**Kick-off: enclosed two-table laser soldering workstation**

Contract electronics manufacturers need a floor-standing machine for joints that reflow ovens cannot reach. They buy through a framework tender. One operator tends several machines, so each visit must load two boards. The operator holds a board in both hands and cannot open a door.

We plan 200 machines a year at a factory cost of €18,000 or less.

**Work**
- Boards are 150 × 150 × 1.6 mm, one per table. Every point on both must be reachable.
- Each table carries 10 kg, including its fixture. Fixtures hold boards 20 to 90 mm above the table. We supply one fixture; customers make others.
- The laser gives 50 W, in a spot no wider than 0.3 mm.
- Solder wire is 0.8 mm, on 250 g spools. Nitrogen arrives by 4 mm tube and reaches the joint at 0.5 bar.
- Horizontal travel is 500 mm/s, returning to a joint within 0.05 mm.

**Site**
- Floor space is 1,050 mm wide and 1,100 mm deep with everything closed. Boards lie 700 to 1,000 mm above the floor.
- Mass is at most 400 kg. Staff push the machine between lines over uneven floors. It must not tip at 10 degrees, standing or rolling.
- Supply is single-phase 220 V, 15 A, with 1,500 W at most.
- Rooms reach 35 °C. Flux vapour and solder balls are normal. The extraction hose is 125 mm.

**Safety and upkeep**
- A hand reaching in must stop laser, wire and motion. Electrical equipment follows IEC 60204-1.
- The customers' own technicians service it, with wear parts from the general trade.

We have milling, turning, welding, sheet metal and painting in house. Suppliers offer castings, mouldings, extrusions, forgings, plating, printed parts, springs and circuit boards.

---

**What the boards and the room ask for**

1. **Load cases.** A table moves 10 kg plus a carriage of about 3 kg. The cross axis moves about 11 kg: focus axis, head and wire feeder. On an uneven floor two diagonal casters may carry nearly everything, so at the 400 kg limit each needs 400/2 = 200 kg.

2. **Tables move in depth, the head moves across.** A head moving both ways over fixed boards would drag a whole bridge, and the operator would reach about 190 mm deeper. Moving tables bring the boards to the hands. One wide table would save an axis, but it would take the board being soldered forward with the finished one. I use two tables, 280 mm apart.

3. **Travel.** The boards span 280 + 150 = 430 mm, so the cross stroke is 450 mm. Each table travels 300 mm: 150 mm passes the board under the beam, and 117 mm more carries it forward to the operator. The focus stroke is 100 mm, from 8 to 108 mm above a table.

4. **Cabinet size.** The cross axis with its motor is 852 mm long and sets the 860 mm frame width. The deck is at 690 mm, which puts the supplied fixture's board at 832 mm.

**Loading past an open front**

5. **Light curtain first.** A powered door would contain stray light, but needs guides and a drive for a 624 × 435 mm opening. The curtain leaves both hands free and should cost less. It stops laser, feeder and axes; drive power and positions are kept, and a start button resumes work. The focus is about 320 mm behind the beams. The tables do come close, so within 100 mm of the beams the drives limit them to 30 mm/s and 75 N. A curtain cannot hold back laser light, so a door must follow; see the weak spots. The sheet beside the opening has no windows, since clear ones would let light out past a shut door.

**A flat base without machining a frame**

6. **Deck.** The axes need one flat reference. Milling the top of a welded 860 × 900 mm frame needs a large machine and a long set-up. I buy 14 mm steel plate ground on both faces and set it on eight selected shims, so the frame cannot bend it. The cost aim decides this.

7. **Frame and hood.** Both are welded S235 tube with sheet covers. At 200 a year, cast or moulded housings would not repay their tools. The hood is a separate weldment on four M6 screws, so the deck can be fitted out in the open.

8. **Casters and feet.** Four 150 kg casters suit a level floor, where each carries 100 kg at the limit, but fall short of the 200 kg case. Levelling feet lift the wheels 2 mm off the floor. Each caster can swing right round, clear of its foot.

**Three long axes from one section**

9. **Drive.** A belt is cheaper, but its stretch works against 0.05 mm. I use preloaded 16 × 10 mm ball screws. At 3,000 rpm they give 50 × 10 = 500 mm/s; a 5 mm lead would need 6,000 rpm. No reducer is needed.

| Axis | Needed | Available |
|---|---|---|
| Each table | 13 kg × 25 m/s² = 325 N, plus about 600 N for rotor and screw, to stop in 5 mm | 360 N rated, 1,080 N peak |
| Cross | 11 kg × 25 m/s² = 275 N, plus about 650 N for rotor and screw | 360 N rated, 1,080 N peak |
| Focus | 5 kg × 9.81 = 49 N to hold | 360 N rated |
| Wire | pull to unwind the spool, to be tested | 0.2 N m / 8 mm = 25 N at the roller; the 23 N grip may slip sooner |

Rated thrust is 2π × 0.64 × 0.9 / 0.010 = 362 N. Angular contact pairs take it at the motor end; the other end floats.

10. **Bases.** Three axes use about 200 × (2 × 0.555 + 0.705) = 363 m of section a year, enough to justify an extrusion die. Only rail seats, a locating shoulder and holes are machined. A 2 mm cover runs between the carriage's ears and keeps solder balls off the screw.

11. **Bridge.** Two 30 × 150 mm aluminium columns carry a 25 × 180 mm beam. At rated thrust the columns themselves bend about 0.03 mm, and the deck under them adds to that; soldering happens at rest.

12. **Focus axis.** A ball screw can run back under the head's weight. The load torque is 49 × 0.005 / 2π = 0.04 N m, and the motor's brake holds 0.32 N m. Before any other axis moves, this one homes by rising to its upper limit switch, which puts the focus 109 mm above the table. A home switch lower down, at about 70 mm, would leave the head in the way of boards at 90 mm.

**Heat, sight and solder at one point**

13. **Optics.** The laser stays in the base and sends light through a 105 µm fibre. A 50 mm collimator and two 200 mm lenses, together about 100 mm, give 0.105 × 100/50 = 0.21 mm. A 45-degree dichroic mirror lets the camera look down the same axis. The cover glass has its own ring, so it changes without disturbing the lenses.

14. **Wire and gas.** A stepper drives a knurled roller. A sprung lever doubles an 11.5 N spring force to 23 N on the wire. Capillaries guide the soft wire on both sides of the nip. Both nozzles sit in clamps that turn and slide on posts for aiming. The gas nozzle slopes at about 42 degrees and points at the joint from 67 mm away; at 27 degrees it would blow 38 mm above it.

**Cables, bought parts and service**

15. **Cables.** Head leads and fibre cross in a drag chain of 100 mm bend radius. Beside the head the fibre bends to a 60 mm radius, so I buy one rated for 50 mm. Slack above the head allows for focus travel. Axis leads drop through deck grommets.

16. **Bought parts.** Rails, bearings, servos, drives, laser, computer, camera, lenses, relays, casters and switches are catalogue items that technicians can order. Ball screws are bought with their ends machined to our drawing. Side panels lift off once their two key locks are turned; one nut then frees the earth strap.

**Making**
- Tube frames: sawn and drilled in jigs, welded, powder coated. The frames' holes for the deck screws are drilled after welding, because welding moves them.
- Sheet covers, doors and brackets: laser cut; folds have an inside radius of one thickness.
- Deck: laser cut, drilled, tapped, reamed and nickel plated.
- Bases of the three long axes: extruded, sawn and milled. Base of the focus axis: milled from a block.
- Carriages, supports, tables, bridge and head body: milled 6061, anodised with fits masked.
- Lens tube, bearing caps, feed roller and nozzles: turned.
- Pinch spring: coiled. Interface board: etched and populated. Door panes: laser-cut acrylic.

**Assembly**
1. Weld and coat the base; fit casters, feet, switches, floor, drawer and doors.
2. Shim and screw down the deck.
3. Build table axes on the bench; set them on dowels.
4. Fit columns and beam, then laser, computer and wired backplate.
5. Lower the hood.
6. Bring the cross axis, focus axis and head in through the hood's side.
7. Lay cables, fibre last; fit roof and panels. Test earths and both stop circuits, then calibrate.

**Check against the brief**

| Target | Verdict |
|---|---|
| Two boards a visit, no door to open | Met, with a customer's fixture on the second table |
| Both boards reachable | Met: 450 × 300 mm travel |
| 10 kg per table | Met: 325 + 600 = 925 N, against 1,080 N peak |
| Fixtures 20 to 90 mm | Met: 8 to 108 mm, homing at 109 mm |
| 50 W laser | Met at the laser unit; power at the joint to be tested |
| Spot 0.3 mm | Not shown: 0.21 mm in focus, before lens blur and board warp; a ray trace must add both, then the spot is measured |
| 0.8 mm wire, 250 g spool | Both fit: needle and guides are sized for 0.8 mm; the pull to unwind is to be tested |
| Nitrogen 0.5 bar | Missed if fed at 0.5 bar: 67 mm from its 4.2 mm bore, a free jet keeps under a fifth of its pressure. A longer tip must bring the outlet close to the joint; then to be tested |
| 500 mm/s | Met across; missed by tables within 100 mm of the curtain until the door is fitted |
| Return within 0.05 mm | To be tested |
| Floor space | Met: 916 × 982 mm over knobs and hose spigot |
| Board height | Met: 808 to 878 mm for the stated fixtures |
| 400 kg | Not shown until weighed: about 370 kg by estimate without the door, which must stay within the 30 kg left |
| Pushing over uneven floors | Missed: up to 185 kg on a caster rated 150 kg |
| 10-degree tipping | To be tested; estimated 25 degrees on feet, 16 on casters |
| 220 V, 15 A, 1,500 W | To be tested; 300 + 200 + 20 + 120 + 700 = 1,340 W before conversion losses and the door's drive. If these take more than the 160 W left, the motion card must keep the axes from drawing rated power together |
| 35 °C, flux vapour and solder balls | To be tested, once the fans' air flow is worked out against the cabinet's heat |
| 125 mm hose | Met: 124 mm spigot |
| Hand stops the machine | To be tested |
| IEC 60204-1 | To be tested |
| Trade wear parts | Missed for feed roller, pinch spring and ball screws, which follow our drawings; met for bearings, guide blocks, cover glass and fans |
| €18,000 | Not costed; served by the ground plate, shared extrusion and welded tube; the door will add to it. A priced parts list is needed before release |

**Weak spots**
- The open front does not contain stray light from a class 4 laser. A powered sheet-steel door, its closing force held to the tables' 75 N, must shut before the laser fires or a table moves, with the curtain stopping it on a hand. Until then the machine needs a laser-safe room.
- The curtain spans both stations, so loading one pauses the other.
- The tables have no full safety distance to the curtain and rely on limited speed and force. Behind the shut door they need neither.
- On an uneven floor two diagonal casters may carry 370/2 = 185 kg each, above their 150 kg rating. All four must be rated for at least 200 kg; taller ones change the feet and the tipping angle. Until then the machine needs a level route.
- Feed roller, pinch spring and ball screws must become catalogue parts, the screws with their maker's standard ends. Bearing seats and wire grip then have to be worked out again.

**To do next**

The model that follows does not have these changes yet; all four hold up its release.
1. Lay out the door's guides, drive and interlock, behind the curtain and up behind the console. The table bases now end in its path and must move back.
2. Pick the casters, then check ride height and tipping.
3. Pick the trade parts before ball screws are ordered.
4. Give the gas nozzle a longer tip, then measure the pressure at the joint.

design.py (build123d, millimetres) builds the pieces and their assembly, and ends with product, the parts list, where each made piece names the folder of its shop programs. Its other words: bodies: what moves as one, the first standing still; joins: how the copies of a body hold; joints: a tree, each at 0 in the pose drawn; after: joints that move first; holds_by: the pair that keeps a setting, or hand, or load; stops: copies that meet at the end of a range; couples: gears, screws, belts and cables; springs: their two ends; cables: drawn only; order: each copy with the way it comes from, and how far; show: about six seconds of the product at work; yearly: how many are made in a year; spec: the ratings, loads, sizes and flows of such a product; drives: what moves each axis; tools: tool points with their payload; unit: two parts of one bought reducer or screw. Part 1 of 6:

FILE: design.py
"""Enclosed two-table laser soldering robot: welded cabinet, four ball screw axes, coaxial laser head with wire feeder."""

import math
from collections import defaultdict
from functools import cache

from build123d import *


# ---------------------------------------------------------------- cabinet
WIDTH, DEPTH, HEIGHT = 860, 900, 1840
SIDE = WIDTH / 2
DECK_Z, DECK_T, SHIM_T = 690, 14, 1
DECK_UNDER = DECK_Z - DECK_T
FRAME_Z = DECK_UNDER - SHIM_T
SILL_Z, SILL_H = 115, 40
FLOOR_Z = SILL_Z + SILL_H
LEG_W, LEG_D, POST_D = 80, 100, 50
LEG_X, BAY = SIDE - LEG_W / 2, SIDE - LEG_W
RAIL_W, RAIL_H = 30, 50
RAIL_X, ROOM = SIDE - RAIL_W / 2, SIDE - RAIL_W
SKIN, PANEL_T, PANEL_D = 2, 1.2, 20
PAD_T, FOOT_PAD_T, FOOT_YS, CASTER_YS, CASTER_HOLES = 12, 16, (78, 834), (212, 725), 58  # each caster swings clear of its foot
CASTER_H, WHEEL_D, WHEEL_TRAIL = 101, 66, 25
BEARER_YS, CROSS_YS = (365, 665), (160, 670, 835)
DECK_SCREW_YS, DECK_SINK, PIN_YS = (140, 475, 810), 18, (220, 730)
LOWER_PANEL_Y, LOWER_PANEL_H, LOWER_LOCK, LOWER_LOCK_Z = (LEG_D, DEPTH - POST_D), 500, 275, 592
VENT_COLUMNS, VENT_PITCH, VENT_ROWS, VENT_RISE, VENT_Z = 11, 55, 6, 10, 228
START_X, START_Z = 372, 632
SERVICE_D = 32  # a socket wrench reaches the start button's nut through it
PORT_Y, PORT_Z, PORT_PITCH, PORT_PLATE = 55, 510, 48, (64, 288)
PORT_SCREW = 130
ISOLATOR_Z, ISOLATOR_PLATE, ISOLATOR_SCREW, ISOLATOR_STUD = 605, (64, 120), 50, (18, -35)  # on the left leg
ISOLATOR_NECK, ISOLATOR_TAIL, ISOLATOR_BLOCK, ISOLATOR_WAY_D = 16, (14, 10), (43, 39), 50  # the 20 A contact block passes the leg's wall with its wires
APRON_T, APRON_Z, APRON_R = 3, 606, 50
JAMB_X, JAMB_Y = 320, (80, 140)
DOOR_Y, DOOR_W, DOOR_Z, DOOR_GAP = 110, 315, (116.6, 600.5), 1
PIVOT_X, PIVOT_Y, LUG_T, LUG_ZS = 306, 120, 6, (109, 602)
PANE, PANE_X, PANE_Z, TAPE_T = (194, 282), 172, 344, 0.8
LATCH_X, LATCH_Z, LATCH_CAM_Z, LATCH_GRIP, CATCH_Z = 38, 346, 312, 31, 550
DRAWER_OUT, DRAWER_FRONT, DRAWER_Z, SLIDE_Z = 200, (624, 60, 18), 633, 640
SLIDE_X, SLIDE_T, SLIDE_L = 300, 12.7, 300
SLIDE_FIXED_YS, SLIDE_MOVING_YS = (150, 270), (40, 160)
HANDLE, HANDLE_Z = (110, 40), 632
DRAWER_BACK_Y, DRAWER_BACK_H, DOOR_LIP = 170, 30, 14
INLET_TOP, INLET_SCREW_ZS, REAR_LOWER_ZS, REAR_UPPER_ZS = 266, (180, 245), (290, 470, 650), (790, 1105, 1420, 1735)
HOOK_Y, HOOK_T, HOOK_X, HOOK_TIP, CAM_STOP_PLAY = 475, 3, (7, 12), 4, 1.5
FLOOR_SCREW_X, BACKPLATE_SCREW_X, STUD_HEAD, CABLE_WAY_D = 320, 250, 1, 25
RIVET_HOLE, RIVET_L = {4: 6, 5: 7, 6: 9, 8: 11}, {4: 9, 5: 10, 6: 12, 8: 15}  # blind rivet nuts, as set

# ---------------------------------------------------------------- hood
SETBACK, CONSOLE_Z, CROWN = 45, 1270, 40
SURROUND_Z = CONSOLE_Z - SETBACK
CHEEK_W, PANEL_LAP = 50, 5
OPENING_W, OPENING_Z, OPENING_R, OPENING_LIP = 624, 1125, 25, 20
HOOD_Z, HOOD_TOP = DECK_Z + RAIL_H, HEIGHT - SKIN
ROOF_Y, UPSTAND_Y, UPSTAND_H, UPSTAND_SET = 65, 177, 35, 3
SWITCH_X, SWITCH_Y, SWITCH_POST_Z = SIDE - SKIN - RAIL_W, 72, (1140, 1240)
BEARER_L, BEARER_T, ROOF_BEARER_YS, REAR_BEARER_ZS = 105, 3, (200, 450, 700), (1250, 1550)
UPPER_PANEL_Z, UPPER_LOCK_YS, UPPER_LOCK_Z = 1790, (95, 805), 1735
ROOF_SCREW_YS = (120, 480, 840)
MONITOR_X, MONITOR_Z, SCREEN, MONITOR_D, MONITOR_BUTTON = -117, 1557, (338, 270), 48, 5
MONITOR_BRACKET, MONITOR_GAP, VESA = (140, 328), 0.5, 100  # VESA 100
TOUCH_X, TOUCH_Z, TOUCH, TOUCH_D, TOUCH_SCREW = 254, 1560, (200, 146), 30, 25
BUTTON_Z, BUTTON_X, BUTTON_PITCH, BUTTONS = 1342, -238, 60, 7
STOP_X, POWER_X = 175, 234
TOWER_X, TOWER_Y, TOWER_BASE, TOWER_LENS, TOWER_RING, TOWER_HINGE = 355, 100, 155, 36, 3, 64
CURTAIN, CURTAIN_STUD = (30, 430, 18), (38, 150)  # it lines the jambs from the deck to just under the opening's lip
SWITCH_ZS, SWITCH_REACH = (1170, 1210), 30
FAN_HOLES, REAR_FAN_X, REAR_FAN_Z = 105, 150, 560  # 120 mm fan
FUME_AT, FUME_D = (150, 900), 125  # spigot for a 125 mm extraction hose, just above the work
STIFFENER_YS = (300, 650)
LAMP_Y, LAMP_XS = 300, (-240, -80, 80, 240)
INLET_AT, GAS_INLET_AT, INLET_EARTH_AT, REAR_EARTH_AT = (-290, 215), (290, 215), (-335, 235), (300, 340)
FRAME_EARTH_Z, HOOD_EARTH_Z, DECK_EARTH_AT = 400, 900, (205, 825)
STRAP_X, STRAP_Y, LOWER_STRAP_Z, UPPER_STRAP_Z, DOOR_STRAP = -340, 790, 330, 1000, (270, 560)  # earth straps of the covers

# ---------------------------------------------------------------- ball screw modules: u across, v along, w up from the underside
Y_STROKE, X_STROKE, Z_STROKE = 300, 450, 100
MODULE_X, MODULE_Y, MODULE_FOOT = 140, 66, (160, 170, 12)
MODULE_W, MODULE_WALL, WALL_H, TROUGH_W, TROUGH_H = 120, 4, 56, 20, 50
BED_T, SEAT_H, SEAT_U, SHOULDER_H, TROUGH_T = 8, 12, 18, 2, 6
GUIDE_U, GUIDE_W, GUIDE_H, GUIDE_PITCH = 36, 15, 12.5, 60  # HIWIN EGR15U
BLOCK, BLOCK_HOLES, BLOCK_V = (34, 57, 24), 26, 44  # HIWIN EGH15CA
AXIS_W, SCREW_D, LEAD = 34, 16, 10
NUT_D, NUT_L, NUT_FLANGE, NUT_CIRCLE = 28, 47, (48, 40, 10), 38  # DIN 69051, 16 x 10
SLIDER_L, SLIDER_U, SLIDER_TOP, EAR_U, EAR_TOP, EAR_HOLES = 146, 55, 65, 70, 76, (125, 80)
END_L, END_TOP, END_SCREW_V, END_CAP_T = 25, 68, 18, 5
END_CAP_WS, END_PIN_U = (7, 26, 59), 23
BUFFER_AT, BUFFER_D, BUFFERS, OVERRUN, LIMIT_SET = (27, 54), 15, (8, 30), 8, 6
BRACKET_L, BRACKET_SEAT, BRACKET_SCREW_VS, CAP_CIRCLE = 80, 30, (8, 22), 40
COVER_U, COVER_SCREW_U, COVER_SCREW_V = 53, 24, 14
MOTOR_CIRCLE, MOTOR_L = 70, 92  # 60 mm servo flange
MOUNT_U, MOUNT_VS, FOOT_SCREW = 23, (85, 145), (70, 20)  # from each end of the base
SENSOR_U, SENSOR_HOLES, HOME_V, FLAG_HOLES, FLAG_W = -70, 19, 34, 16, 68
SLIDER_V = END_L + BUFFERS[0] + OVERRUN + SLIDER_L / 2
Y1_AT, Y2_AT, X_AT, Z_AT = 246, 0, 405, 36  # on Z's lower buffer, the wire needle still clears a bare table
TABLE, FIXTURE, FIXTURE_HOLES = (150, 180, 10), (200, 200, 24), (100, 140)
WORK, WORK_HOLES, WORK_PIN_H = (150, 150, 1.6), 136, 18.4
WORK_KEY, PUSHER_AT, PUSHER_GIVE = 12, 77.5, 0.4

# ---------------------------------------------------------------- bridge and Z axis
COLUMN_X, COLUMN_Y, COLUMN_T, COLUMN_SCREW, COLUMN_PIN = 365, (600, 750), 30, 55, 25
BEAM_L, BEAM_T, BEAM_Z, BEAM_SCREW_ZS, BEAM_PIN_Z = 780, 25, (1050, 1230), (1070, 1140, 1210), 1105
X_AXIS_Z, X_START = 1155, 420
TRAY_SCREW_X, CHAIN_X, CHAIN_Y, CHAIN_R = 200, 255, 640, 100
Z_FOOT, Z_BASE = 1020, (120, 362, 12)
Z_GUIDE_U, Z_GUIDE_V, Z_GUIDE_L, Z_BLOCK_V = -22, 18, 252, 32
Z_AXIS_U, Z_AXIS_W, Z_SCREW_D, Z_LEAD = 24, 33, 12, 5
Z_NUT_D, Z_NUT_L, Z_NUT_FLANGE, Z_NUT_CIRCLE = 24, 30, (40, 30, 10), 32
Z_SLIDER_L, Z_SLIDER_TOP, Z_END_L, Z_END_TOP = 124, 56, 14, 54
Z_SLIDER_V = Z_END_L + BUFFERS[0] + OVERRUN + Z_SLIDER_L / 2
Z_BRACKET_V, Z_BRACKET_L, Z_CAP_CIRCLE, Z_MOTOR_CIRCLE, Z_MOTOR_L = 292, 66, 32, 46, 118
Z_BUFFER_AT, Z_END_SCREW_US, Z_BRACKET_SCREWS = (-4, 46), (-20, 46), ((-4, 20), (-4, 50), (50, 20), (50, 50))
Z_SLIDER_U, Z_FLAG_W, Z_SUPPORT_U, Z_PLATE_PINS = (-51.5, 46), 46, 57, ((3, -23), (3, 29))
Z_PLATE_VS, Z_SENSOR_U, Z_GUARD_VS, Z_CHAIN_HOLES = (-23, 23), -52, (30, 332), ((-45, 300), (-25, 300), (-35, 330))
CHAIN_ARM_T, SHELF_T, SHELF_U, SHELF_EDGE, SHELF_HOLES = 4, 3, (64, 108), -29, ((23, 300), (23, 335))

# ---------------------------------------------------------------- head: from the focus, along the machine's axes
FOCUS = Vector(-180, 372, 832)
PLATE_X, PLATE_Y, PLATE_Z, PLATE_T, PLATE_SHOULDER = (-145, 155), 63, (155, 505), 8, (-10, 370)
PLATE_HOLE_XS, PLATE_HOLE_Z = (-83, 131), 262
BODY_X, BODY_D, BODY_Z, FIBRE_Z = (-45, 27), 50, (120, 187), 160
CHAMBER, MIRROR_SCREWS, BODY_SCREWS, PURGE_X = 34, 42, ((-22, 177), (15, 177)), -23
MIRROR, MIRROR_PLUG, MIRROR_SLOT = (33, 3, 31), 13.5, 8
LENS_D, TUBE_D, TUBE_Z, RING_LIGHT_Z, BARREL_L, CAMERA_TUBE_L = 25.4, 34, 91, 98, 38, 75
LENS_F, LENS_Z, LENS_RIM, LENS_BORE, SPACER_L = 200, 113, 3, 23, 9  # the pair focuses 915 nm this far below its seat
COLLIMATOR_D, COLLIMATOR_F, RING_T, GLASS_T = 25, 50, 2, 2
CAMERA_NOSE, CAMERA_LENS_L = (20, 8), 35
FERRULE_L, FIBRE_TO_LENS, FITTING_L = 7, 46, 16
STAGE, STAGE_D, STAGE_HOLES, HEAD_STAGE, NOZZLE_STAGE = 50, 30, 40, (-72, 192), (128, 190)
WIRE_REACH, WIRE_SLOPE, GAS_PIVOT, GAS_SLOPE, CLAMP_OFFSET = 140, 43, (108, 80), 41.65, 12  # both nozzles point at the focus
BAR_W, BAR_T, BAR_SCREWS, NOZZLE_L = 24, 8, (90, 130), 95
POST_L, CLAMP_Y, CLAMP_END, CLAMP_SCREW_Y = 30, (-10, 20), 10, 8  # the clamp slides 4 each way on its post
FEED_AT, FEED_HOLES, ROLLER_D, COLLAR_D, KNURL, WIRE_D, WIRE_Y = (-90, 385), 31, 16, 16.8, (-3, 1.3), 0.8, 49.5  # NEMA 17
SPOOL_AT, SPOOL_D, GUIDE_ZS, GUIDE_SCREW, CAPILLARY_L, PINCH_D = (-57, 475), 50, (345, 425), 9, 40, 13
LEVER_AT, LEVER, LEVER_BORE, LEVER_BACK, SPRING_ARM = (-60, 410), (12, 105, 8), 6.02, 61.2, 50
SPRING_WIRE, SPRING_D, SPRING_COILS, SPRING_FREE, SPRING_L, SPRING_SEAT = 0.7, 6, 10, 27, 20, 3  # 11.5 N, and twice that on the wire
SPRING_BLOCK_X, SPRING_BLOCK_H, SPRING_BLOCK_SCREW = (12, 36), 28, (28, 9)  # from the lever's middle

# ---------------------------------------------------------------- electrics
BACKPLATE_Y, BACKPLATE_T, BACKPLATE_W, BACKPLATE_TOP, BACKPLATE_SCREW_Z = BEARER_YS[1] + RAIL_H / 2, 3, 660, 645, 636
DRIVE_XS, DRIVE_Z, DRIVE, DRIVE_HOLES = (60, 125, 190, 255), 510, (45, 135, 135), 150
DIN_X, DIN_Z, DIN_L, DIN_SCREW = -20, 300, 560, 260
VALVE_AT, FILTER_AT, STEP_DRIVE_AT, BOARD_AT = (310, 300), (-270, 510), (-10, 510), (-135, 505)
BOARD, BOARD_HOLES, BOARD_MIDDLE, STANDOFF_H = (130, 90, 1.6), (120, 80), 26, 10
DUCT_ZS, DUCT_SCREW, EARTH_AT, PASSAGE_AT, PASSAGE = (395, 200), 250, (-305, 240), (-120, 594), (170, 44)
LASER_X, LASER, PC_X, PC, UNIT_Y, UNIT_EAR = -150, (300, 400, 150), 190, (190, 400, 330), 365, 150
LASER_PORT = (110, 110)
GROMMETS, GROMMET_D = ((-290, 800), (-140, 800), (140, 800), (270, 800), (350, 800)), 50

# ---------------------------------------------------------------- screws: clearance hole, counterbore, coarse pitch
CLEAR = {3: 3.4, 4: 4.5, 5: 5.5, 6: 6.6, 8: 9, 10: 11}
SINK = {3: 6.5, 4: 8, 5: 9.5, 6: 11, 8: 14, 10: 18}
PITCH = {3: 0.5, 4: 0.7, 5: 0.8, 6: 1, 8: 1.25, 10: 1.5, 12: 1.75, 16: 2}
PIN_D, PRESS_D, SLIP_D, PIN_OUT = 5, 4.97, 5.02, 6  # dowel m6, its two reamed holes, and how far it stands out
PIN_SLOT, DIAMOND_D = 7, 4.98  # the slot for the far dowel of a long pair; a diamond pin's head, f7
X, Y, Z = Vector(1, 0, 0), Vector(0, 1, 0), Vector(0, 0, 1)
BOTH, CUT = (-1, 1), Mode.SUBTRACT
STANDING = (Align.CENTER, Align.CENTER, Align.MIN)


# ================================================================ features
def about(size, middle=0):
    return middle - size / 2, middle + size / 2


def grid(a, b=None, at=(0, 0)):
    """The four corners of a hole pattern."""
    return [(at[0] + i * a / 2, at[1] + j * (a if b is None else b) / 2) for i in BOTH for j in BOTH]


def on_circle(d, at=(0, 0)):
    return grid(d / math.sqrt(2), at=at)


def block(x, y, z, mode=Mode.ADD):
    with Locations((sum(x) / 2, sum(y) / 2, sum(z) / 2)):
        Box(abs(x[1] - x[0]), abs(y[1] - y[0]), abs(z[1] - z[0]), mode=mode)


def rods(d, points, way, length, mode=Mode.ADD):
    with Locations(*[Plane(origin=p, z_dir=way) for p in points]):
        Cylinder(d / 2, length, align=STANDING, mode=mode)


def holes(d, points, way, depth):
    rods(d, points, way, depth, CUT)


def drilled(d, points, way, depth):
    """Blind holes that end in the drill's point."""
    holes(d, points, way, depth)
    with Locations(*[Plane(origin=Vector(p) + way * depth, z_dir=way) for p in points]):
        Cone(d / 2, 0, d / 2 * math.tan(math.radians(20)), align=STANDING, mode=CUT)


def tapped(m, points, way, depth):
    """Blind threads, drilled three pitches deeper."""
    drilled(m - PITCH[m], points, way, depth + 3 * PITCH[m])
    holes(m, points, way, depth)


def counterbored(m, points, way, through, sink):
    holes(CLEAR[m], points, way, through)
    holes(SINK[m], points, way, sink)


def prism(outline, plane, depth, mode=Mode.ADD):
    """Extrudes an outline of (x, y) or (x, y, corner radius) along the plane's normal."""
    with BuildSketch(plane) as sketch:
        Polygon(*[p[:2] for p in outline], align=None)
        for corner in (p for p in outline if len(p) > 2):
            fillet(sketch.vertices().sort_by_distance((*corner[:2], 0))[0], corner[2])
    extrude(sketch.sketch, depth, dir=plane.z_dir, mode=mode)


def pads(size, radius, points, plane, depth, mode=Mode.ADD):
    """Extrudes rectangles with round corners; slots, if the radius is half their width."""
    with BuildSketch(plane) as sketch:
        with Locations(*points):
            if radius >= min(size) / 2:
                SlotOverall(max(size), min(size), rotation=90 * (size[1] > size[0]))
            else:
                RectangleRounded(*size, radius)
    extrude(sketch.sketch, depth, dir=plane.z_dir, mode=mode)


def hexagon(flats, z, height):
    with BuildSketch(Plane.XY.offset(z)) as sketch:
        RegularPolygon(flats / 2, 6, major_radius=False)
    extrude(sketch.sketch, height)


def turned(profile, mode=Mode.ADD):
    """Revolves (diameter, z) about Z."""
    with BuildSketch(Plane.XZ) as sketch:
        Polygon(*[(d / 2, z) for d, z in profile], align=None)
    revolve(sketch.sketch, Axis.Z, mode=mode)


def tube(size, wall, plane, length):
    """Rectangular steel tube, EN 10219."""
    with BuildSketch(plane) as sketch:
        RectangleRounded(*size, 1.5 * wall)
        RectangleRounded(size[0] - 2 * wall, size[1] - 2 * wall, 0.5 * wall, mode=CUT)
    extrude(sketch.sketch, length, dir=plane.z_dir)


def folded(line, t, plane, width):
    """A strip folded along a line of (x, y), with the metal on its left and an inside radius of one thickness."""
    points = [Vector(p) for p in line]
    ways = [(b - a).normalized() for a, b in zip(points, points[1:])]
    turns = [(ways[max(k - 1, 0)], ways[min(k, len(ways) - 1)]) for k in range(len(points))]
    near, far = [], []
    for p, (a, b) in zip(points, turns):
        q, turn = p + Z.cross(a + b) * (t / (1 + a.dot(b))), a.cross(b).Z
        radii = [(2 * t,), (t,)] if turn > 1e-6 else [(t,), (2 * t,)] if turn < -1e-6 else [(), ()]
        near.append((p.X, p.Y, *radii[0]))
        far.append((q.X, q.Y, *radii[1]))
    prism(near + far[::-1], plane, width)


def pan(outline, t, depth):
    """A tray with its outside on z = 0 and a flange along each edge of the anticlockwise outline."""
    points, count = [Vector(p) for p in outline], len(outline)
    ways = [(points[(k + 1) % count] - points[k]).normalized() for k in range(count)]
    inner = [points[k] + Z.cross(ways[k - 1] + ways[k]) * (2 * t / (1 + ways[k - 1].dot(ways[k]))) for k in range(count)]
    halves = [ways[k - 1].cross(ways[k]).Z / (1 + ways[k - 1].dot(ways[k])) for k in range(count)]
    prism([(p.X, p.Y) for p in inner], Plane.XY, t)
    for k, way in enumerate(ways):
        start, length, ends = inner[k], (inner[(k + 1) % count] - inner[k]).length, (halves[k], halves[(k + 1) % count])
        root = [0.5 if h > 0 else 0.5 - 3 * t * h for h in ends]
        tip = [root[0], root[1] + (depth * math.tan(-2 * math.atan(ends[1])) if ends[1] < 0 else 0)]  # cut back at a hollow corner
        out = way.cross(Z)
        with BuildSketch(Plane(origin=start + way * root[0] + Z * 2 * t, x_dir=out, z_dir=-way)) as bend:
            Circle(2 * t)
            Circle(t, mode=CUT)
            Rectangle(2 * t, 2 * t, align=(Align.MIN, Align.MAX), mode=Mode.INTERSECT)
        extrude(bend.sketch, length - sum(root), dir=way)
        wall = [(root[0], 2 * t), (length - root[1], 2 * t), (length - tip[1], depth), (tip[0], depth)]
        prism(wall, Plane(origin=start + out * t, x_dir=way, z_dir=out), t)


def box_outline(x, y):
    return [(x[0], y[0]), (x[1], y[0]), (x[1], y[1]), (x[0], y[1])]


def facing(y):
    """The plane (x, z) at that y; its normal points to the front."""
    return Plane.XZ.offset(-y)


# ================================================================ standard parts
@cache
def make_screw(standard, m, length):
    """ISO 4762 cap screw, ISO 7380 button head, ISO 10642 countersunk or ISO 4026 set screw."""
    lead = min(0.12 * m, 0.6)
    shank = [(0, -length), (m - 2 * lead, -length), (m, lead - length), (m, 0)]
    key = {3: 2.5, 4: 3, 5: 4, 6: 5, 8: 6, 10: 8}[m]
    with BuildPart() as part:
        if standard == "ISO4762":
            d, high = {3: 5.5, 4: 7, 5: 8.5, 6: 10, 8: 13, 10: 16}[m], m
            turned(shank + [(d, 0), (d, 0.9 * m), (d - 0.2 * m, m), (0, m)])
        elif standard == "ISO7380":
            d, high, key = {3: 5.7, 4: 7.6, 5: 9.5, 6: 10.5}[m], 0.55 * m, {3: 2, 4: 2.5, 5: 3, 6: 4}[m]
            turned(shank + [(d, 0), (d, 0.15 * high), (0.8 * d, 0.6 * high), (0.45 * d, high), (0, high)])
        elif standard == "ISO10642":
            high, key = 0, 5
            turned(shank[:3] + [(m, -0.62 * m), (2.24 * m, 0), (0, 0)])
        else:
            high, key = 0, m / 2
            turned(shank + [(0, 0)])
        with BuildSketch(Plane.XY.offset(high)):
            RegularPolygon(key / 2, 6, major_radius=False)
        extrude(amount=-0.55 * (high or m), mode=CUT)
    return part.part


@cache
def make_nut(m, flats, height):
    with BuildPart() as part:
        hexagon(flats, 0, height)
        turned([(m, 0), (flats, 0), (1.2 * flats, 0.058 * flats), (1.2 * flats, height - 0.058 * flats), (flats, height), (m, height)], Mode.INTERSECT)
    return part.part


@cache
def make_ring(bore, outside, width):
    """A washer, or one ring of a ball bearing."""
    with BuildPart() as part:
        turned([(bore, 0), (outside, 0), (outside, width), (bore, width)])
    return part.part


@cache
def make_rivet_nut(m):
    with BuildPart() as part:  # flush head on z = 0; its knurl and the bulge behind the wall are left out
        turned([(m, 0), (RIVET_HOLE[m], 0), (RIVET_HOLE[m], -RIVET_L[m]), (m, -RIVET_L[m])])
    return part.part


@cache
def make_dowel(d, length):
    with BuildPart() as part:
        turned([(0, 0), (0.8 * d, 0), (d, 0.1 * d), (d, length - 0.1 * d), (0.8 * d, length), (0, length)])
    return part.part


@cache
def make_diamond_pin(length):
    """The second dowel of a pair: its head bears only across the line between the two, and has 0.08 of play each way along it."""
    with BuildPart() as part:
        turned([(0, 0), (PIN_D - 1, 0), (DIAMOND_D, 0.5), (DIAMOND_D, PIN_OUT), (PIN_D, PIN_OUT), (PIN_D, length - 0.5), (PIN_D - 1, length), (0, length)])
        for s in BOTH:
            prism([(-3.4, 0), (0, 2 * s), (3.4, 0), (3.4, 3 * s), (-3.4, 3 * s)], Plane.XY, PIN_OUT, CUT)
    return part.part


# ================================================================ base frame: MIG welded, powder coated as one
ALONG_Y = Plane(origin=(0, 0, 0), x_dir=X, z_dir=Y)
CAP_SET = SKIN * math.sqrt(2)


@cache
def make_sill():
    with BuildPart() as part:
        tube((LEG_W, SILL_H), 3, ALONG_Y, DEPTH)
        top, low = SILL_H / 2, -SILL_H / 2
        prism([(CAP_SET, top), (CAP_SET + SILL_H, low), (DEPTH - CAP_SET - SILL_H, low), (DEPTH - CAP_SET, top)], Plane.YZ.offset(-LEG_W), 2 * LEG_W, Mode.INTERSECT)
        holes(18, [(0, y, low) for y in FOOT_YS], Z, 3)
        holes(RIVET_HOLE[6], [(0, y, top) for y in PIN_YS], -Z, 3)
    return part.part


@cache
def make_sill_cap():
    with BuildPart() as part:
        pads((LEG_W - 1, 53), 3, [(0, 0)], Plane.XY, SKIN)
    return part.part


def front_leg(side):
    tube((LEG_W, LEG_D), 3, Plane.XY, FRAME_Z - FLOOR_Z)
    holes(19.5, [(side * (START_X - LEG_X), -LEG_D / 2, START_Z - FLOOR_Z)], Y, 3)
    holes(SERVICE_D, [(side * (START_X - LEG_X), LEG_D / 2, START_Z - FLOOR_Z)], -Y, 3)
    holes(CABLE_WAY_D, [(0, LEG_D / 2, PORT_Z - FLOOR_Z)], -Y, 3)


@cache
def make_left_leg():
    with BuildPart() as part:
        front_leg(-1)
        y, z = PORT_Y - LEG_D / 2, ISOLATOR_Z - FLOOR_Z
        holes(ISOLATOR_WAY_D, [(-LEG_W / 2, y, z)], X, 3)
        holes(18, [(-LEG_W / 2, y + ISOLATOR_STUD[0], z + ISOLATOR_STUD[1])], X, 3)
        holes(RIVET_HOLE[4], [(-LEG_W / 2, y, z + s * ISOLATOR_SCREW) for s in BOTH], X, 3)
    return part.part


@cache
def make_right_leg():
    with BuildPart() as part:
        front_leg(1)
        y, z = PORT_Y - LEG_D / 2, PORT_Z - FLOOR_Z
        holes(25, [(LEG_W / 2, y, z + k * PORT_PITCH) for k in range(-2, 3)], -X, 3)
        holes(RIVET_HOLE[4], [(LEG_W / 2, y, z + s * PORT_SCREW) for s in BOTH], -X, 3)
    return part.part


@cache
def make_rear_leg():
    with BuildPart() as part:
        tube((LEG_W, POST_D), 3, Plane.XY, FRAME_Z - FLOOR_Z)
        holes(RIVET_HOLE[5], [(0, POST_D / 2, z - FLOOR_Z) for z in INLET_SCREW_ZS + REAR_LOWER_ZS], -Y, 3)
    return part.part


@cache
def make_side_rail():
    with BuildPart() as part:
        tube((RAIL_W, RAIL_H), 4, ALONG_Y, DEPTH - POST_D - LEG_D)
        holes(RIVET_HOLE[8], [(0, y - LEG_D, RAIL_H / 2) for y in DECK_SCREW_YS], -Z, 4)
    return part.part


@cache
def make_deck_bearer():
    with BuildPart() as part:
        tube((RAIL_H, RAIL_H), 4, Plane.YZ.offset(-ROOM), 2 * ROOM)
        holes(RIVET_HOLE[8], [(0, 0, RAIL_H / 2)], -Z, 4)
        holes(RIVET_HOLE[5], [(s * BACKPLATE_SCREW_X, RAIL_H / 2, BACKPLATE_SCREW_Z - FRAME_Z + RAIL_H / 2) for s in BOTH], -Y, 4)
    return part.part


@cache
def make_rear_rail():
    with BuildPart() as part:
        tube((POST_D, RAIL_H / 2), 3, Plane.YZ.offset(-BAY), 2 * BAY)
    return part.part


@cache
def make_floor_bearer():
    with BuildPart() as part:
        tube((SILL_H, SILL_H), 3, Plane.YZ.offset(-BAY), 2 * BAY)
        holes(RIVET_HOLE[5], [(s * x, 0, SILL_H / 2) for s in BOTH for x in (FLOOR_SCREW_X, BACKPLATE_SCREW_X)], -Z, 3)
    return part.part


@cache
def make_jamb():
    with BuildPart() as part:
        tube((BAY - JAMB_X, JAMB_Y[1] - JAMB_Y[0]), 2, Plane.XY, FRAME_Z - LUG_ZS[0])
    return part.part


@cache
def make_slide_bearer():
    with BuildPart() as part:
        tube((JAMB_X - SLIDE_X, RAIL_H), 2, ALONG_Y, BEARER_YS[0] - RAIL_H / 2 - APRON_T)
        holes(RIVET_HOLE[4], [((SLIDE_X - JAMB_X) / 2, y - APRON_T, 0) for y in SLIDE_FIXED_YS], X, 2)
    return part.part


@cache
def make_foot_pad():
    with BuildPart() as part:
        pads((64, 44), 5, [(0, 0)], Plane.XY, FOOT_PAD_T)
        holes(16, [(0, 0, 0)], Z, FOOT_PAD_T)
    return part.part


@cache
def make_caster_pad():
    with BuildPart() as part:
        pads((76, 90), 5, [(0, 0)], Plane.XY, PAD_T)
        holes(8, [(*p, 0) for p in grid(CASTER_HOLES - 12, CASTER_HOLES)], Z, PAD_T)
    return part.part


@cache
def make_apron():
    top, edge, tail = FRAME_Z - APRON_Z, BAY + 0.25, BAY - 3
    with BuildPart() as part:
        prism([(-edge, top), (-edge, -APRON_R - 2), (-tail, -APRON_R - 2), (-tail, 0, APRON_R), (tail, 0, APRON_R), (tail, -APRON_R - 2), (edge, -APRON_R - 2), (edge, top)], Plane.XY, APRON_T)
        pads((2 * SLIDE_X + 2, 45), 2, [(0, SLIDE_Z - APRON_Z)], Plane.XY, APRON_T, CUT)
    return part.part


@cache
def make_hinge_lug():
    reach = JAMB_X - PIVOT_X
    with BuildPart() as part:
        prism([(reach, -10), (reach, 10), (-10, 10, 8), (-10, -10, 8)], Plane.XY, LUG_T)
        holes(5, [(0, 0, 0)], Z, LUG_T)
    return part.part


@cache
def make_pivot_screw():
    """DIN 923 M5 with a shoulder 7 x 4, which bears on z = 0."""
    with BuildPart() as part:
        turned([(0, -7), (4, -7), (5, -6.5), (5, 0), (7, 0), (7, 4), (11, 4), (11, 6.7), (0, 6.7)])
        block(about(1.2), about(11), (5.4, 6.7), CUT)
    return part.part


@cache
def make_door_post():
    with BuildPart() as part:
        block(about(40), (0, 10), (0, LUG_ZS[1] - SILL_Z))
        holes(4, [(-12, 0, CATCH_Z - SILL_Z)], Y, 10)
    return part.part


def panel_hook(root):
    """A tooth that rises through the top flange of a side panel; drawn from the frame's side and the panel's top."""
    inner, outer = HOOK_X
    prism([*root, (outer, -22, 3), (outer, HOOK_TIP - 2), (outer - 1.5, HOOK_TIP), (inner + 1.5, HOOK_TIP), (inner, HOOK_TIP - 2), (inner, -8, 1)], Plane.XY, HOOK_T)


@cache
def make_rail_hook():
    with BuildPart() as part:
        panel_hook([(0, -8), (0, -22)])
    return part.part


@cache
def make_eave_hook():
    eave = HOOD_TOP - RAIL_H - UPPER_PANEL_Z
    with BuildPart() as part:
        panel_hook([(-4, -8, 1), (-4, eave), (-24, eave), (-24, -22, 3)])
    return part.part


@cache
def make_caster_plate():
    """With its king pin; the upper face is z = 0."""
    with BuildPart() as part:
        pads((64, 76), 6, [(0, 0)], Plane.XY.offset(-3), 3)
        holes(9, [(*p, 0) for p in grid(CASTER_HOLES - 12, CASTER_HOLES)], -Z, 3)
        turned([(0, -3), (40, -3), (40, -8), (12, -8), (12, -22.05), (18, -22.05), (18, -24), (0, -24)])
    return part.part


def caster_fork():
    """Swivel race and fork, from the top plate's upper face."""
    axle = WHEEL_D / 2 - CASTER_H
    turned([(12.1, -8), (40, -8), (52, -12), (52, -22), (12.1, -22)])
    for y in (-14, 17):
        prism([(-24, -20), (24, -20), (WHEEL_TRAIL + 13, axle - 10, 8), (WHEEL_TRAIL - 8, axle - 12, 8)], facing(y), 3)
    rods(8, [(WHEEL_TRAIL, -17, axle)], Y, 34)
    rods(13, [(WHEEL_TRAIL, y, axle) for y in (-21, 17)], Y, 4)


@cache
def make_caster():
    with BuildPart() as part:
        caster_fork()
    return part.part


@cache
def make_brake_caster():
    with BuildPart() as part:
        caster_fork()
        prism([(18, -24), (55, -36), (80, -28), (80, -33), (55, -42), (18, -32)], facing(15), 30)
    return part.part


@cache
def make_caster_wheel():
    with BuildPart() as part:
        turned([(8.2, -13), (20, -13), (24, -9), (44, -9), (48, -12), (WHEEL_D - 5, -12), (WHEEL_D, -8), (WHEEL_D, 8), (WHEEL_D - 5, 12), (48, 12), (44, 9), (24, 9), (20, 13), (8.2, 13)])
    return part.part


@cache
def make_levelling_foot():
    with BuildPart() as part:
        turned([(0, 10), (76, 10), (76, 19), (62, 27), (26, 35), (16, 44), (16, 139), (14, 140), (0, 140)])
        hexagon(22, 44, 14)
    return part.part


@cache
def make_foot_rubber():
    with BuildPart() as part:
        turned([(0, 0), (72, 0), (76, 2), (76, 10), (0, 10)])
    return part.part


@cache
def make_deck():
    """Of plate that is sold ground flat on both faces; its top is z = 0."""
    top = lambda points: [(*p, 0) for p in points]
    with BuildPart() as part:
        pads((WIDTH, DEPTH), 4, [(0, DEPTH / 2)], Plane.XY.offset(-DECK_T), DECK_T)
        holes(CLEAR[8], top(DECK_SCREWS), -Z, DECK_T)
        with Locations(*[Plane(origin=p, z_dir=-Z) for p in top(DECK_SCREWS)]):
            Cone(DECK_SINK / 2, 0, DECK_SINK / 2, align=STANDING, mode=CUT)
        holes(6, top(HOOD_SCREWS + MODULE_FOOT_SCREWS + [DECK_EARTH_AT]), -Z, DECK_T)
        holes(CLEAR[10], top(COLUMN_SCREWS), -Z, DECK_T)
        holes(SLIP_D, top(COLUMN_PINS + MODULE_PINS), -Z, DECK_T)
        holes(GROMMET_D, top(GROMMETS), -Z, DECK_T)
    return part.part


@cache
def make_grommet(d, bore, wall):
    with BuildPart() as part:
        turned([(bore, 3), (d + 8, 3), (d + 8, 0), (d, 0), (d, -wall), (d + 3, -wall), (d - 2, -wall - 4), (bore, -wall - 4)])
    return part.part


@cache
def make_floor_plate():
    front = CROSS_YS[0] - 18
    with BuildPart() as part:
        pads((2 * BAY - 4, DEPTH - 2 - front), 4, [(0, (front + DEPTH - 2) / 2)], Plane.XY, SKIN)
        holes(CLEAR[5], [(*p, 0) for p in FLOOR_SCREWS + BACKPLATE_FOOT_SCREWS], Z, SKIN)
        holes(RIVET_HOLE[5], [(*p, 0) for p in UNIT_SCREWS], Z, SKIN)
    return part.part


# ================================================================ panels: outside on z = 0, flanges toward +z
def panel_tabs(xs, reach):
    """Tabs on the lower flange that drop over two screw heads in the frame."""
    for x in xs:
        prism([(x - 25, PANEL_D), (x + 25, PANEL_D), (x + 25, reach + 14, 5), (x - 25, reach + 14, 5)], facing(PANEL_T), PANEL_T)
    pads((15, 11), 5.5, [(x, reach) for x in xs], facing(PANEL_T), PANEL_T, CUT)


def hook_slot(x, top):
    """The frame's hook stands in it, so that the unlocked panel stays upright until it is lifted."""
    pads((14, HOOK_X[1] - HOOK_X[0] + 2), 2, [(x, PANEL_D - sum(HOOK_X) / 2)], facing(top), PANEL_T, CUT)


@cache
def make_lower_panel():
    length, middle = LOWER_PANEL_Y[1] - LOWER_PANEL_Y[0], sum(LOWER_PANEL_Y) / 2
    with BuildPart() as part:
        pan(box_outline(about(length), (0, LOWER_PANEL_H)), PANEL_T, PANEL_D)
        panel_tabs([y - middle for y in PIN_YS], SIDE + PANEL_D - LEG_X)
        hook_slot(HOOK_Y - middle, LOWER_PANEL_H)
        holes(18.5, [(s * LOWER_LOCK, LOWER_LOCK_Z - FLOOR_Z, 0) for s in BOTH], Z, PANEL_T)
        with BuildSketch():
            with Locations((0, VENT_Z - FLOOR_Z)), GridLocations(VENT_PITCH, VENT_RISE, VENT_COLUMNS, VENT_ROWS):
                SlotOverall(28, 4)
        extrude(amount=PANEL_T, mode=CUT)
    return part.part


@cache
def make_left_upper_panel():
    front, back, top = CHEEK_W - PANEL_LAP, DEPTH - POST_D, UPPER_PANEL_Z - HOOD_Z
    knee = CONSOLE_Z - HOOD_Z + round(front * math.tan(math.radians(22.5)))
    with BuildPart() as part:
        pan([(front + SETBACK, 0), (back, 0), (back, top), (front, top), (front, knee), (front + SETBACK, knee - SETBACK)], PANEL_T, PANEL_D)
        panel_tabs(PIN_YS, SIDE + PANEL_D - RAIL_X)
        hook_slot(HOOK_Y, top)
        holes(18.5, [(y, UPPER_LOCK_Z - HOOD_Z, 0) for y in UPPER_LOCK_YS], Z, PANEL_T)
    return part.part


@cache
def make_right_upper_panel():
    left = make_left_upper_panel()
    with BuildPart() as part:
        mirror(left, Plane.YZ)
    return part.part


@cache
def make_panel_stiffener():
    with BuildPart() as part:
        folded([(-32, 0), (-14, 0), (-14, 12), (14, 12), (14, 0), (32, 0)], PANEL_T, facing(UPPER_PANEL_Z - HOOD_Z - 10), UPPER_PANEL_Z - HOOD_Z - 20)
    return part.part


@cache
def make_panel_lock():
    grip = PANEL_D + RAIL_W
    with BuildPart() as part:
        turned([(0, 4), (20, 4), (26, 1), (26, 0), (18, 0), (18, -14), (15, -15), (15, -grip), (0, -grip)])
        block(about(8), about(8), (-grip - 2.5, -grip))
        holes(5, [(0, 0, -grip - 2.5)], Z, 10)
        holes(13, [(0, 0, 4)], -Z, 3)
        block(about(2), about(8), (-3, 1), CUT)
    return part.part


CAM_STOPS = [under - lock - CAM_STOP_PLAY - 2.5 for under, lock in ((FRAME_Z - RAIL_H, LOWER_LOCK_Z), (HOOD_TOP - RAIL_H, UPPER_LOCK_Z))]


@cache
def make_lock_cam():
    """A screw in one of its two holes swings under the rail or the eave, so that the locked panel can't be lifted."""
    with BuildPart() as part:
        pads((20, 76), 10, [(0, 28)], Plane.XY, 3)
        block(about(8.1), about(8.1), (0, 3), CUT)
        holes(5, [(0, y, 0) for y in CAM_STOPS], Z, 3)
    return part.part


def fan_grille(centres, t):
    for x, y in centres:
        holes(CLEAR[4], [(*p, 0) for p in grid(FAN_HOLES, at=(x, y))], Z, t)
        for k in range(-5, 6):
            pads((2 * round(math.sqrt(57**2 - (10 * k) ** 2)), 6), 3, [(x, y + 10 * k)], Plane.XY, t, CUT)


@cache
def make_lower_rear_panel():
    with BuildPart() as part:
        pads((WIDTH - 6, FRAME_Z - INLET_TOP - 3), 5, [(0, (FRAME_Z + INLET_TOP - 1) / 2)], Plane.XY, PANEL_T)
        holes(CLEAR[5], [(s * LEG_X, z, 0) for s in BOTH for z in REAR_LOWER_ZS], Z, PANEL_T)
        fan_grille([(s * REAR_FAN_X, REAR_FAN_Z) for s in BOTH], PANEL_T)
    return part.part


@cache
def make_inlet_panel():
    """It stays on, with the cord and the gas line, when the panel above it is taken off."""
    with BuildPart() as part:
        pads((WIDTH - 6, INLET_TOP - FLOOR_Z - 3), 5, [(0, (INLET_TOP + FLOOR_Z + 1) / 2)], Plane.XY, SKIN)
        holes(CLEAR[5], [(s * LEG_X, z, 0) for s in BOTH for z in INLET_SCREW_ZS], Z, SKIN)
        holes(20.5, [(*INLET_AT, 0)], Z, SKIN)
        holes(12.3, [(*GAS_INLET_AT, 0)], Z, SKIN)
    return part.part


@cache
def make_upper_rear_panel():
    with BuildPart() as part:
        pads((WIDTH - 6, HEIGHT - DECK_Z - 20), 5, [(0, (HEIGHT + DECK_Z) / 2)], Plane.XY, PANEL_T)
        holes(CLEAR[5], [(s * RAIL_X, z, 0) for s in BOTH for z in REAR_UPPER_ZS], Z, PANEL_T)
        fan_grille([FUME_AT], PANEL_T)
    return part.part


@cache
def make_fume_spigot():
    with BuildPart() as part:
        pads((FUME_D + 10, FUME_D + 10), 6, [(0, 0)], Plane.XY, 1)
        rods(FUME_D - 1, [(0, 0, 0)], Z, 50)
        holes(FUME_D - 3, [(0, 0, 0)], Z, 50)
        holes(CLEAR[4], [(*p, 0) for p in grid(FAN_HOLES)], Z, 1)
    return part.part


@cache
def make_isolator_plate():
    with BuildPart() as part:
        pads(ISOLATOR_PLATE, 3, [(0, 0)], Plane.XY, SKIN)
        holes(22.5, [(0, 0, 0)], Z, SKIN)
        holes(CLEAR[4], [(0, s * ISOLATOR_SCREW, 0) for s in BOTH], Z, SKIN)
    return part.part


@cache
def make_port_plate():
    with BuildPart() as part:
        pads(PORT_PLATE, 3, [(0, 0)], Plane.XY, SKIN)
        holes(16.5, [(0, k * PORT_PITCH, 0) for k in range(-2, 3)], Z, SKIN)
        holes(CLEAR[4], [(0, s * PORT_SCREW, 0) for s in BOTH], Z, SKIN)
    return part.part


@cache
def make_port_socket():
    with BuildPart() as part:
        turned([(0, 0.5), (14, 0.5), (14, 3), (20, 3), (22, 2), (22, 0), (16, 0), (16, -14), (0, -14)])
        rods(1.5, [(*p, 0.5) for p in grid(5)], Z, 2)
    return part.part


# ================================================================ doors and drawer
def door(side):
    """Seen from inside, with x from the middle of the cabinet; side 1 is the left door."""
    low, high = (z - PANE_Z for z in DOOR_Z)
    pan(box_outline(sorted((side * DOOR_GAP, side * (DOOR_GAP + DOOR_W))), (low, high)), PANEL_T, PANEL_D)
    pads(PANE, 8, [(side * PANE_X, 0)], Plane.XY, PANEL_T, CUT)
    holes(7.4, [(side * PIVOT_X, low, PIVOT_Y - DOOR_Y)], Y, high - low)
    block((0, side * (DOOR_GAP + 2 * PANEL_T)), (low, high), (PANEL_D - 2 * PANEL_T, PANEL_D), CUT)  # room for the left door's lip


@cache
def make_left_door():
    """Its lip lies behind the right door, so that the one latch keeps both shut."""
    inset, back = 2 * PANEL_T + 0.5, PANEL_D - PANEL_T
    with BuildPart() as part:
        door(1)
        folded([(-DOOR_LIP, back), (DOOR_GAP, back), (DOOR_GAP, PANEL_D / 2)], PANEL_T, facing(DOOR_Z[1] - PANE_Z - inset), DOOR_Z[1] - DOOR_Z[0] - 2 * inset)
    return part.part


@cache
def make_right_door():
    with BuildPart() as part:
        door(-1)
        pads((20.4, 100.4), 10.2, [(-LATCH_X, LATCH_Z - PANE_Z)], Plane.XY, PANEL_T, CUT)
    return part.part


@cache
def make_door_pane():
    with BuildPart() as part:
        pads((PANE[0] + 24, PANE[1] + 24), 10, [(0, 0)], Plane.XY, 3)
    return part.part


@cache
def make_pane_tape():
    with BuildPart() as part:
        pads((PANE[0] + 22, PANE[1] + 22), 9, [(0, 0)], Plane.XY, TAPE_T)
        pads((PANE[0] + 2, PANE[1] + 2), 9, [(0, 0)], Plane.XY, TAPE_T, CUT)
    return part.part


@cache
def make_latch_body():
    """Flush swing latch; the door's face is z = 0."""
    with BuildPart() as part:
        pads((30, 118), 15, [(0, 0)], Plane.XY, 4)
        pads((20, 100), 10, [(0, 0)], Plane.XY.offset(-16), 16)
        for s in BOTH:
            prism([(s * 10, -PANEL_T), (s * 10.7, -PANEL_T), (s * 10, -6)], facing(20), 40)
        pads((19, 62), 9.5, [(0, 20)], Plane.XY.offset(1), 3, CUT)
        pads((16, 59), 8, [(0, 20)], Plane.XY.offset(1), 4)
        holes(12.1, [(0, LATCH_CAM_Z - LATCH_Z, 4)], -Z, 20)
    return part.part


@cache
def make_latch_spindle():
    with BuildPart() as part:
        turned([(0, 7), (16, 7), (18, 6), (18, 4.1), (12, 4.1), (12, -16.1), (16, -16.1), (16, -LATCH_GRIP), (0, -LATCH_GRIP)])
        block(about(8), about(8), (-LATCH_GRIP - 2.5, -LATCH_GRIP))
        holes(5, [(0, 0, -LATCH_GRIP - 2.5)], Z, 10)
        block(about(2), about(9), (3, 7), CUT)
    return part.part


@cache
def make_latch_tongue():
    with BuildPart() as part:
        pads((48, 18), 9, [(-15, 0)], Plane.XY, 3)
        block(about(8.1), about(8.1), (0, 3), CUT)
    return part.part


@cache
def make_door_catch():
    with BuildPart() as part:
        turned([(0, -8), (4, -8), (4, 0), (12, 0), (12, PANEL_D - PANEL_T), (0, PANEL_D - PANEL_T)])
    return part.part


TRAY_X, TRAY_Z = SLIDE_X - SLIDE_T, SLIDE_Z - 20


@cache
def make_drawer_tray():
    """y = 0 is the cabinet's face when the drawer is shut; z = 0 is the middle of the slides."""
    front, low = PANEL_T - DRAWER_FRONT[2], TRAY_Z - SLIDE_Z
    with BuildPart() as part:
        folded([(-TRAY_X, 14), (-TRAY_X, low), (TRAY_X, low), (TRAY_X, 14)], SKIN, facing(SLIDE_L), SLIDE_L - front)
        pads((HANDLE[0], 32), 3, [(0, front)], Plane.XY.offset(low), SKIN, CUT)
        holes(RIVET_HOLE[4], [(-TRAY_X, y, 0) for y in SLIDE_MOVING_YS], X, 2 * TRAY_X)
    return part.part


@cache
def make_drawer_back():
    with BuildPart() as part:
        block(about(2 * TRAY_X - 5 * SKIN), (0, DRAWER_BACK_H), (0, SKIN))
    return part.part


@cache
def make_drawer_front():
    with BuildPart() as part:
        pan(box_outline(about(DRAWER_FRONT[0]), about(DRAWER_FRONT[1])), PANEL_T, DRAWER_FRONT[2])
        pads((HANDLE[0] - 9.6, HANDLE[1] - 9.6), 2, [(0, HANDLE_Z - DRAWER_Z)], Plane.XY, PANEL_T, CUT)
    return part.part


@cache
def make_drawer_handle():
    cup = (HANDLE[0] - 10, HANDLE[1] - 10)
    with BuildPart() as part:
        pads(HANDLE, 2, [(0, 0)], Plane.XY, 2.5)
        pads(cup, 2, [(0, 0)], Plane.XY.offset(-13), 13)
        pads((cup[0] - 3, cup[1] - 3), 1, [(0, 0)], Plane.XY.offset(-11.5), 14, CUT)
        block(about(cup[0] - 3), (7, cup[1] / 2), (0, 2.5))
        for y in about(cup[1]):
            prism([(y, -PANEL_T), (y + math.copysign(0.7, y), -PANEL_T), (y, -6)], Plane.YZ.offset(-20), 40)
    return part.part

@cache
def make_slide_channel():
    """The fixed member of a 35 mm ball bearing slide; x = 0 lies on the bearer."""
    with BuildPart() as part:
        block((-9.5, 0), (APRON_T, SLIDE_L), about(35))
        block((-9.5, -1.2), (APRON_T, SLIDE_L), about(24.2), CUT)
        block((-5.5, -1.2), (APRON_T, APRON_T + 4), (6, 11))
        holes(CLEAR[4], [(0, y, 0) for y in SLIDE_FIXED_YS], -X, 1.2)
    return part.part


@cache
def make_slide_runner():
    stop = APRON_T + 4 + DRAWER_OUT
    with BuildPart() as part:
        block((-SLIDE_T, -6), (APRON_T, SLIDE_L), about(24))
        block((1.2 - SLIDE_T, -6), (APRON_T, SLIDE_L), about(20), CUT)
        block((-7, -2.5), (stop, stop + 4), (7, 11))
        holes(CLEAR[4], [(-SLIDE_T, y, 0) for y in SLIDE_MOVING_YS], X, 1.2)
    return part.part


@cache
def make_keyboard():
    with BuildPart() as part:
        pads((400, 135), 6, [(0, 0)], Plane.XY, 20)
        with Locations((0, 0, 20)), GridLocations(19, 20, 20, 6):
            Box(15, 16, 7, align=STANDING)
    return part.part


@cache
def make_mouse():
    with BuildPart() as part:
        pads((60, 108), 28, [(0, 0)], Plane.XY, 30)
        fillet(part.edges().group_by(Axis.Z)[-1], 18)
        rods(16, [(-3, 28, 24)], X, 6)
    return part.part


# ================================================================ hood: tube frame with the console and surround welded on
@cache
def make_hood_sill():
    front = SETBACK + CHEEK_W
    with BuildPart() as part:
        tube((RAIL_W, RAIL_H), 2, ALONG_Y.offset(front), DEPTH - front)
        holes(CLEAR[6], [(0, y, RAIL_H / 2) for y in PIN_YS], -Z, RAIL_H)
        holes(10.5, [(0, y, RAIL_H / 2) for y in PIN_YS], -Z, 2)  # for a sleeve down to the lower wall
    return part.part


@cache
def make_hood_eave():
    with BuildPart() as part:
        tube((RAIL_W, RAIL_H), 2, ALONG_Y.offset(CHEEK_W), DEPTH - CHEEK_W)
        holes(RIVET_HOLE[5], [(0, y, RAIL_H / 2) for y in ROOF_SCREW_YS], -Z, 2)
    return part.part


@cache
def make_switch_post():
    low, high = SWITCH_POST_Z
    with BuildPart() as part:
        tube((RAIL_W, RAIL_W), 2, Plane.XY, high - low)
        holes(RIVET_HOLE[4], [(-RAIL_W / 2, 0, z - low) for z in SWITCH_ZS], X, 2)
    return part.part


@cache
def make_side_upstand():
    """Keeps solder balls on the deck; drawn in (y, z) from the top of the sill."""
    with BuildPart() as part:
        prism([(UPSTAND_Y, 0), (DEPTH - POST_D - 1, 0), (DEPTH - POST_D - 1, UPSTAND_H), (UPSTAND_Y, UPSTAND_H, 5)], Plane.XY, SKIN)
        pads((56, 28), 3, [(y, 0) for y in PIN_YS], Plane.XY, SKIN, CUT)  # room for the panel's tabs
    return part.part


@cache
def make_rear_upstand():
    with BuildPart() as part:
        block(about(2 * ROOM - 2), (0, UPSTAND_H), (0, SKIN))
    return part.part


@cache
def make_cable_bearer():
    """The loom is tied to it through the slots."""
    with BuildPart() as part:
        pads((BEARER_L, 24), 4, [(BEARER_L / 2, 0)], Plane.XY, BEARER_T)
        pads((5, 10), 2.5, [(x, 0) for x in (35, 65, 95)], Plane.XY, BEARER_T, CUT)
    return part.part


@cache
def make_hood_rear_post():
    with BuildPart() as part:
        tube((RAIL_W, POST_D), 2, Plane.XY, HOOD_TOP - RAIL_H - HOOD_Z)
        holes(RIVET_HOLE[5], [(0, POST_D / 2, z - HOOD_Z) for z in REAR_UPPER_ZS], -Y, 2)
    return part.part


@cache
def make_hood_cross_rail():
    with BuildPart() as part:
        tube((RAIL_W, RAIL_H), 2, Plane.YZ.offset(-ROOM), 2 * ROOM)
    return part.part


@cache
def make_cheek():
    """Closes the side of the front, behind the console and the surround; drawn in (y, z)."""
    step, wide = SKIN * math.tan(math.radians(22.5)), round(CHEEK_W * math.tan(math.radians(22.5)))
    skin = [(CROWN + step, HOOD_TOP, SKIN), (SKIN, HEIGHT - CROWN - step, SKIN), (SKIN, CONSOLE_Z + step, SKIN), (SETBACK + SKIN, SURROUND_Z + step), (SETBACK + SKIN, DECK_Z)]
    back = [(SETBACK + CHEEK_W, DECK_Z), (SETBACK + CHEEK_W, SURROUND_Z + wide), (CHEEK_W, CONSOLE_Z + wide), (CHEEK_W, HOOD_TOP)]
    with BuildPart() as part:
        prism(skin + back, Plane.XY, SKIN)
    return part.part


@cache
def make_console():
    with BuildPart() as part:
        folded([(ROOF_Y, HEIGHT), (CROWN, HEIGHT), (0, HEIGHT - CROWN), (0, CONSOLE_Z), (SETBACK, SURROUND_Z)], SKIN, Plane.YZ.offset(-SIDE), WIDTH)
        pads((SCREEN[0] + 16, SCREEN[1] + 16), 3, [(MONITOR_X, MONITOR_Z)], facing(SKIN), SKIN, CUT)
        pads((TOUCH[0] - 8, TOUCH[1] - 8), 1, [(TOUCH_X, TOUCH_Z)], facing(SKIN), SKIN, CUT)
        holes(12.3, [(BUTTON_X + k * BUTTON_PITCH, 0, BUTTON_Z) for k in range(BUTTONS)], Y, SKIN)
        holes(22.5, [(STOP_X, 0, BUTTON_Z)], Y, SKIN)
        holes(19.5, [(POWER_X, 0, BUTTON_Z)], Y, SKIN)
    return part.part


@cache
def make_surround():
    """Its face is y = 0 and its foot z = 0. A lip stiffens the top of the work opening, and the light curtain its sides."""
    high, edge = OPENING_Z - DECK_Z, 2 * SKIN
    lip = OPENING_W - 2 * (OPENING_R + edge + 1)
    with BuildPart() as part:
        block(about(WIDTH), (0, SKIN), (0, SURROUND_Z - DECK_Z))
        pads((OPENING_W, 2 * (high + edge)), OPENING_R + edge, [(0, 0)], facing(SKIN), SKIN, CUT)
        folded([(0, high + 10), (0, high), (OPENING_LIP, high)], SKIN, Plane.YZ.offset(-lip / 2), lip)
    return part.part


@cache
def make_roof():
    with BuildPart() as part:
        pads((WIDTH, DEPTH - ROOF_Y - 1), 2, [(0, (DEPTH + ROOF_Y + 1) / 2)], Plane.XY, SKIN)
        holes(CLEAR[5], [(s * RAIL_X, y, 0) for s in BOTH for y in ROOF_SCREW_YS], Z, SKIN)
        holes(20.5, [(TOWER_X, TOWER_Y, 0)], Z, SKIN)
        holes(CLEAR[4], [(x, LAMP_Y, 0) for x in LAMP_XS], Z, SKIN)
    return part.part


# ================================================================ console and controls: the panel's face is z = 0, +z toward the operator
@cache
def make_monitor():
    with BuildPart() as part:
        pads((SCREEN[0] + 36, SCREEN[1] + 38), 5, [(0, 0)], Plane.XY.offset(-20), 20)
        pads((270, 210), 20, [(0, 0)], Plane.XY.offset(-MONITOR_D), MONITOR_D - 20)
        block(about(SCREEN[0]), about(SCREEN[1]), (-3, 0), CUT)
        block(about(SCREEN[0] + 8), about(SCREEN[1] + 8), (-3, -1.5), CUT)
        holes(5, [(SCREEN[0] / 2, -SCREEN[1] / 2 - MONITOR_BUTTON, 0)], -Z, 1)
        holes(4, [(*p, -MONITOR_D) for p in grid(VESA)], Z, 10)
    return part.part


@cache
def make_screen(size):
    with BuildPart() as part:
        Box(*size, 1.1, align=STANDING)
    return part.part


@cache
def make_monitor_bracket():
    foot, deep = MONITOR_BRACKET[1] / 2, MONITOR_GAP + MONITOR_D + SKIN
    with BuildPart() as part:
        folded([(-foot - 32, 0), (-foot, 0), (-foot, -deep + SKIN), (foot, -deep + SKIN), (foot, 0), (foot + 32, 0)][::-1], SKIN, Plane.YZ.offset(-MONITOR_BRACKET[0] / 2), MONITOR_BRACKET[0])
        holes(CLEAR[4], [(*p, -deep) for p in grid(VESA)], Z, SKIN)
    return part.part


@cache
def make_weld_stud():
    with BuildPart() as part:
        turned([(0, 0), (12, 0), (12, STUD_HEAD), (4, STUD_HEAD), (4, 11.5), (3, 12), (0, 12)])
    return part.part


TOUCH_GLASS = (154, 90)


@cache
def make_touch_panel():
    with BuildPart() as part:
        pads(TOUCH, 4, [(0, 0)], Plane.XY, 6)
        chamfer(part.edges().group_by(Axis.Z)[-1], 1.5)
        pads((TOUCH[0] - 10, TOUCH[1] - 10), 3, [(0, 0)], Plane.XY.offset(-TOUCH_D), TOUCH_D)
        block(about(TOUCH_GLASS[0] + 3), about(TOUCH_GLASS[1] + 3), (3.5, 5), CUT)
        block(about(TOUCH_GLASS[0] - 2), about(TOUCH_GLASS[1] - 2), (5, 6), CUT)
        holes(4, [(s * TOUCH_SCREW, 0, -TOUCH_D) for s in BOTH], Z, 10)
    return part.part


@cache
def make_touch_panel_strap():
    half = TOUCH[1] / 2 + 2
    with BuildPart() as part:
        folded([(half, -SKIN), (half, -TOUCH_D), (-half, -TOUCH_D), (-half, -SKIN)], SKIN, Plane.YZ.offset(-40), 80)
        holes(CLEAR[4], [(s * TOUCH_SCREW, 0, -TOUCH_D) for s in BOTH], -Z, SKIN)
    return part.part
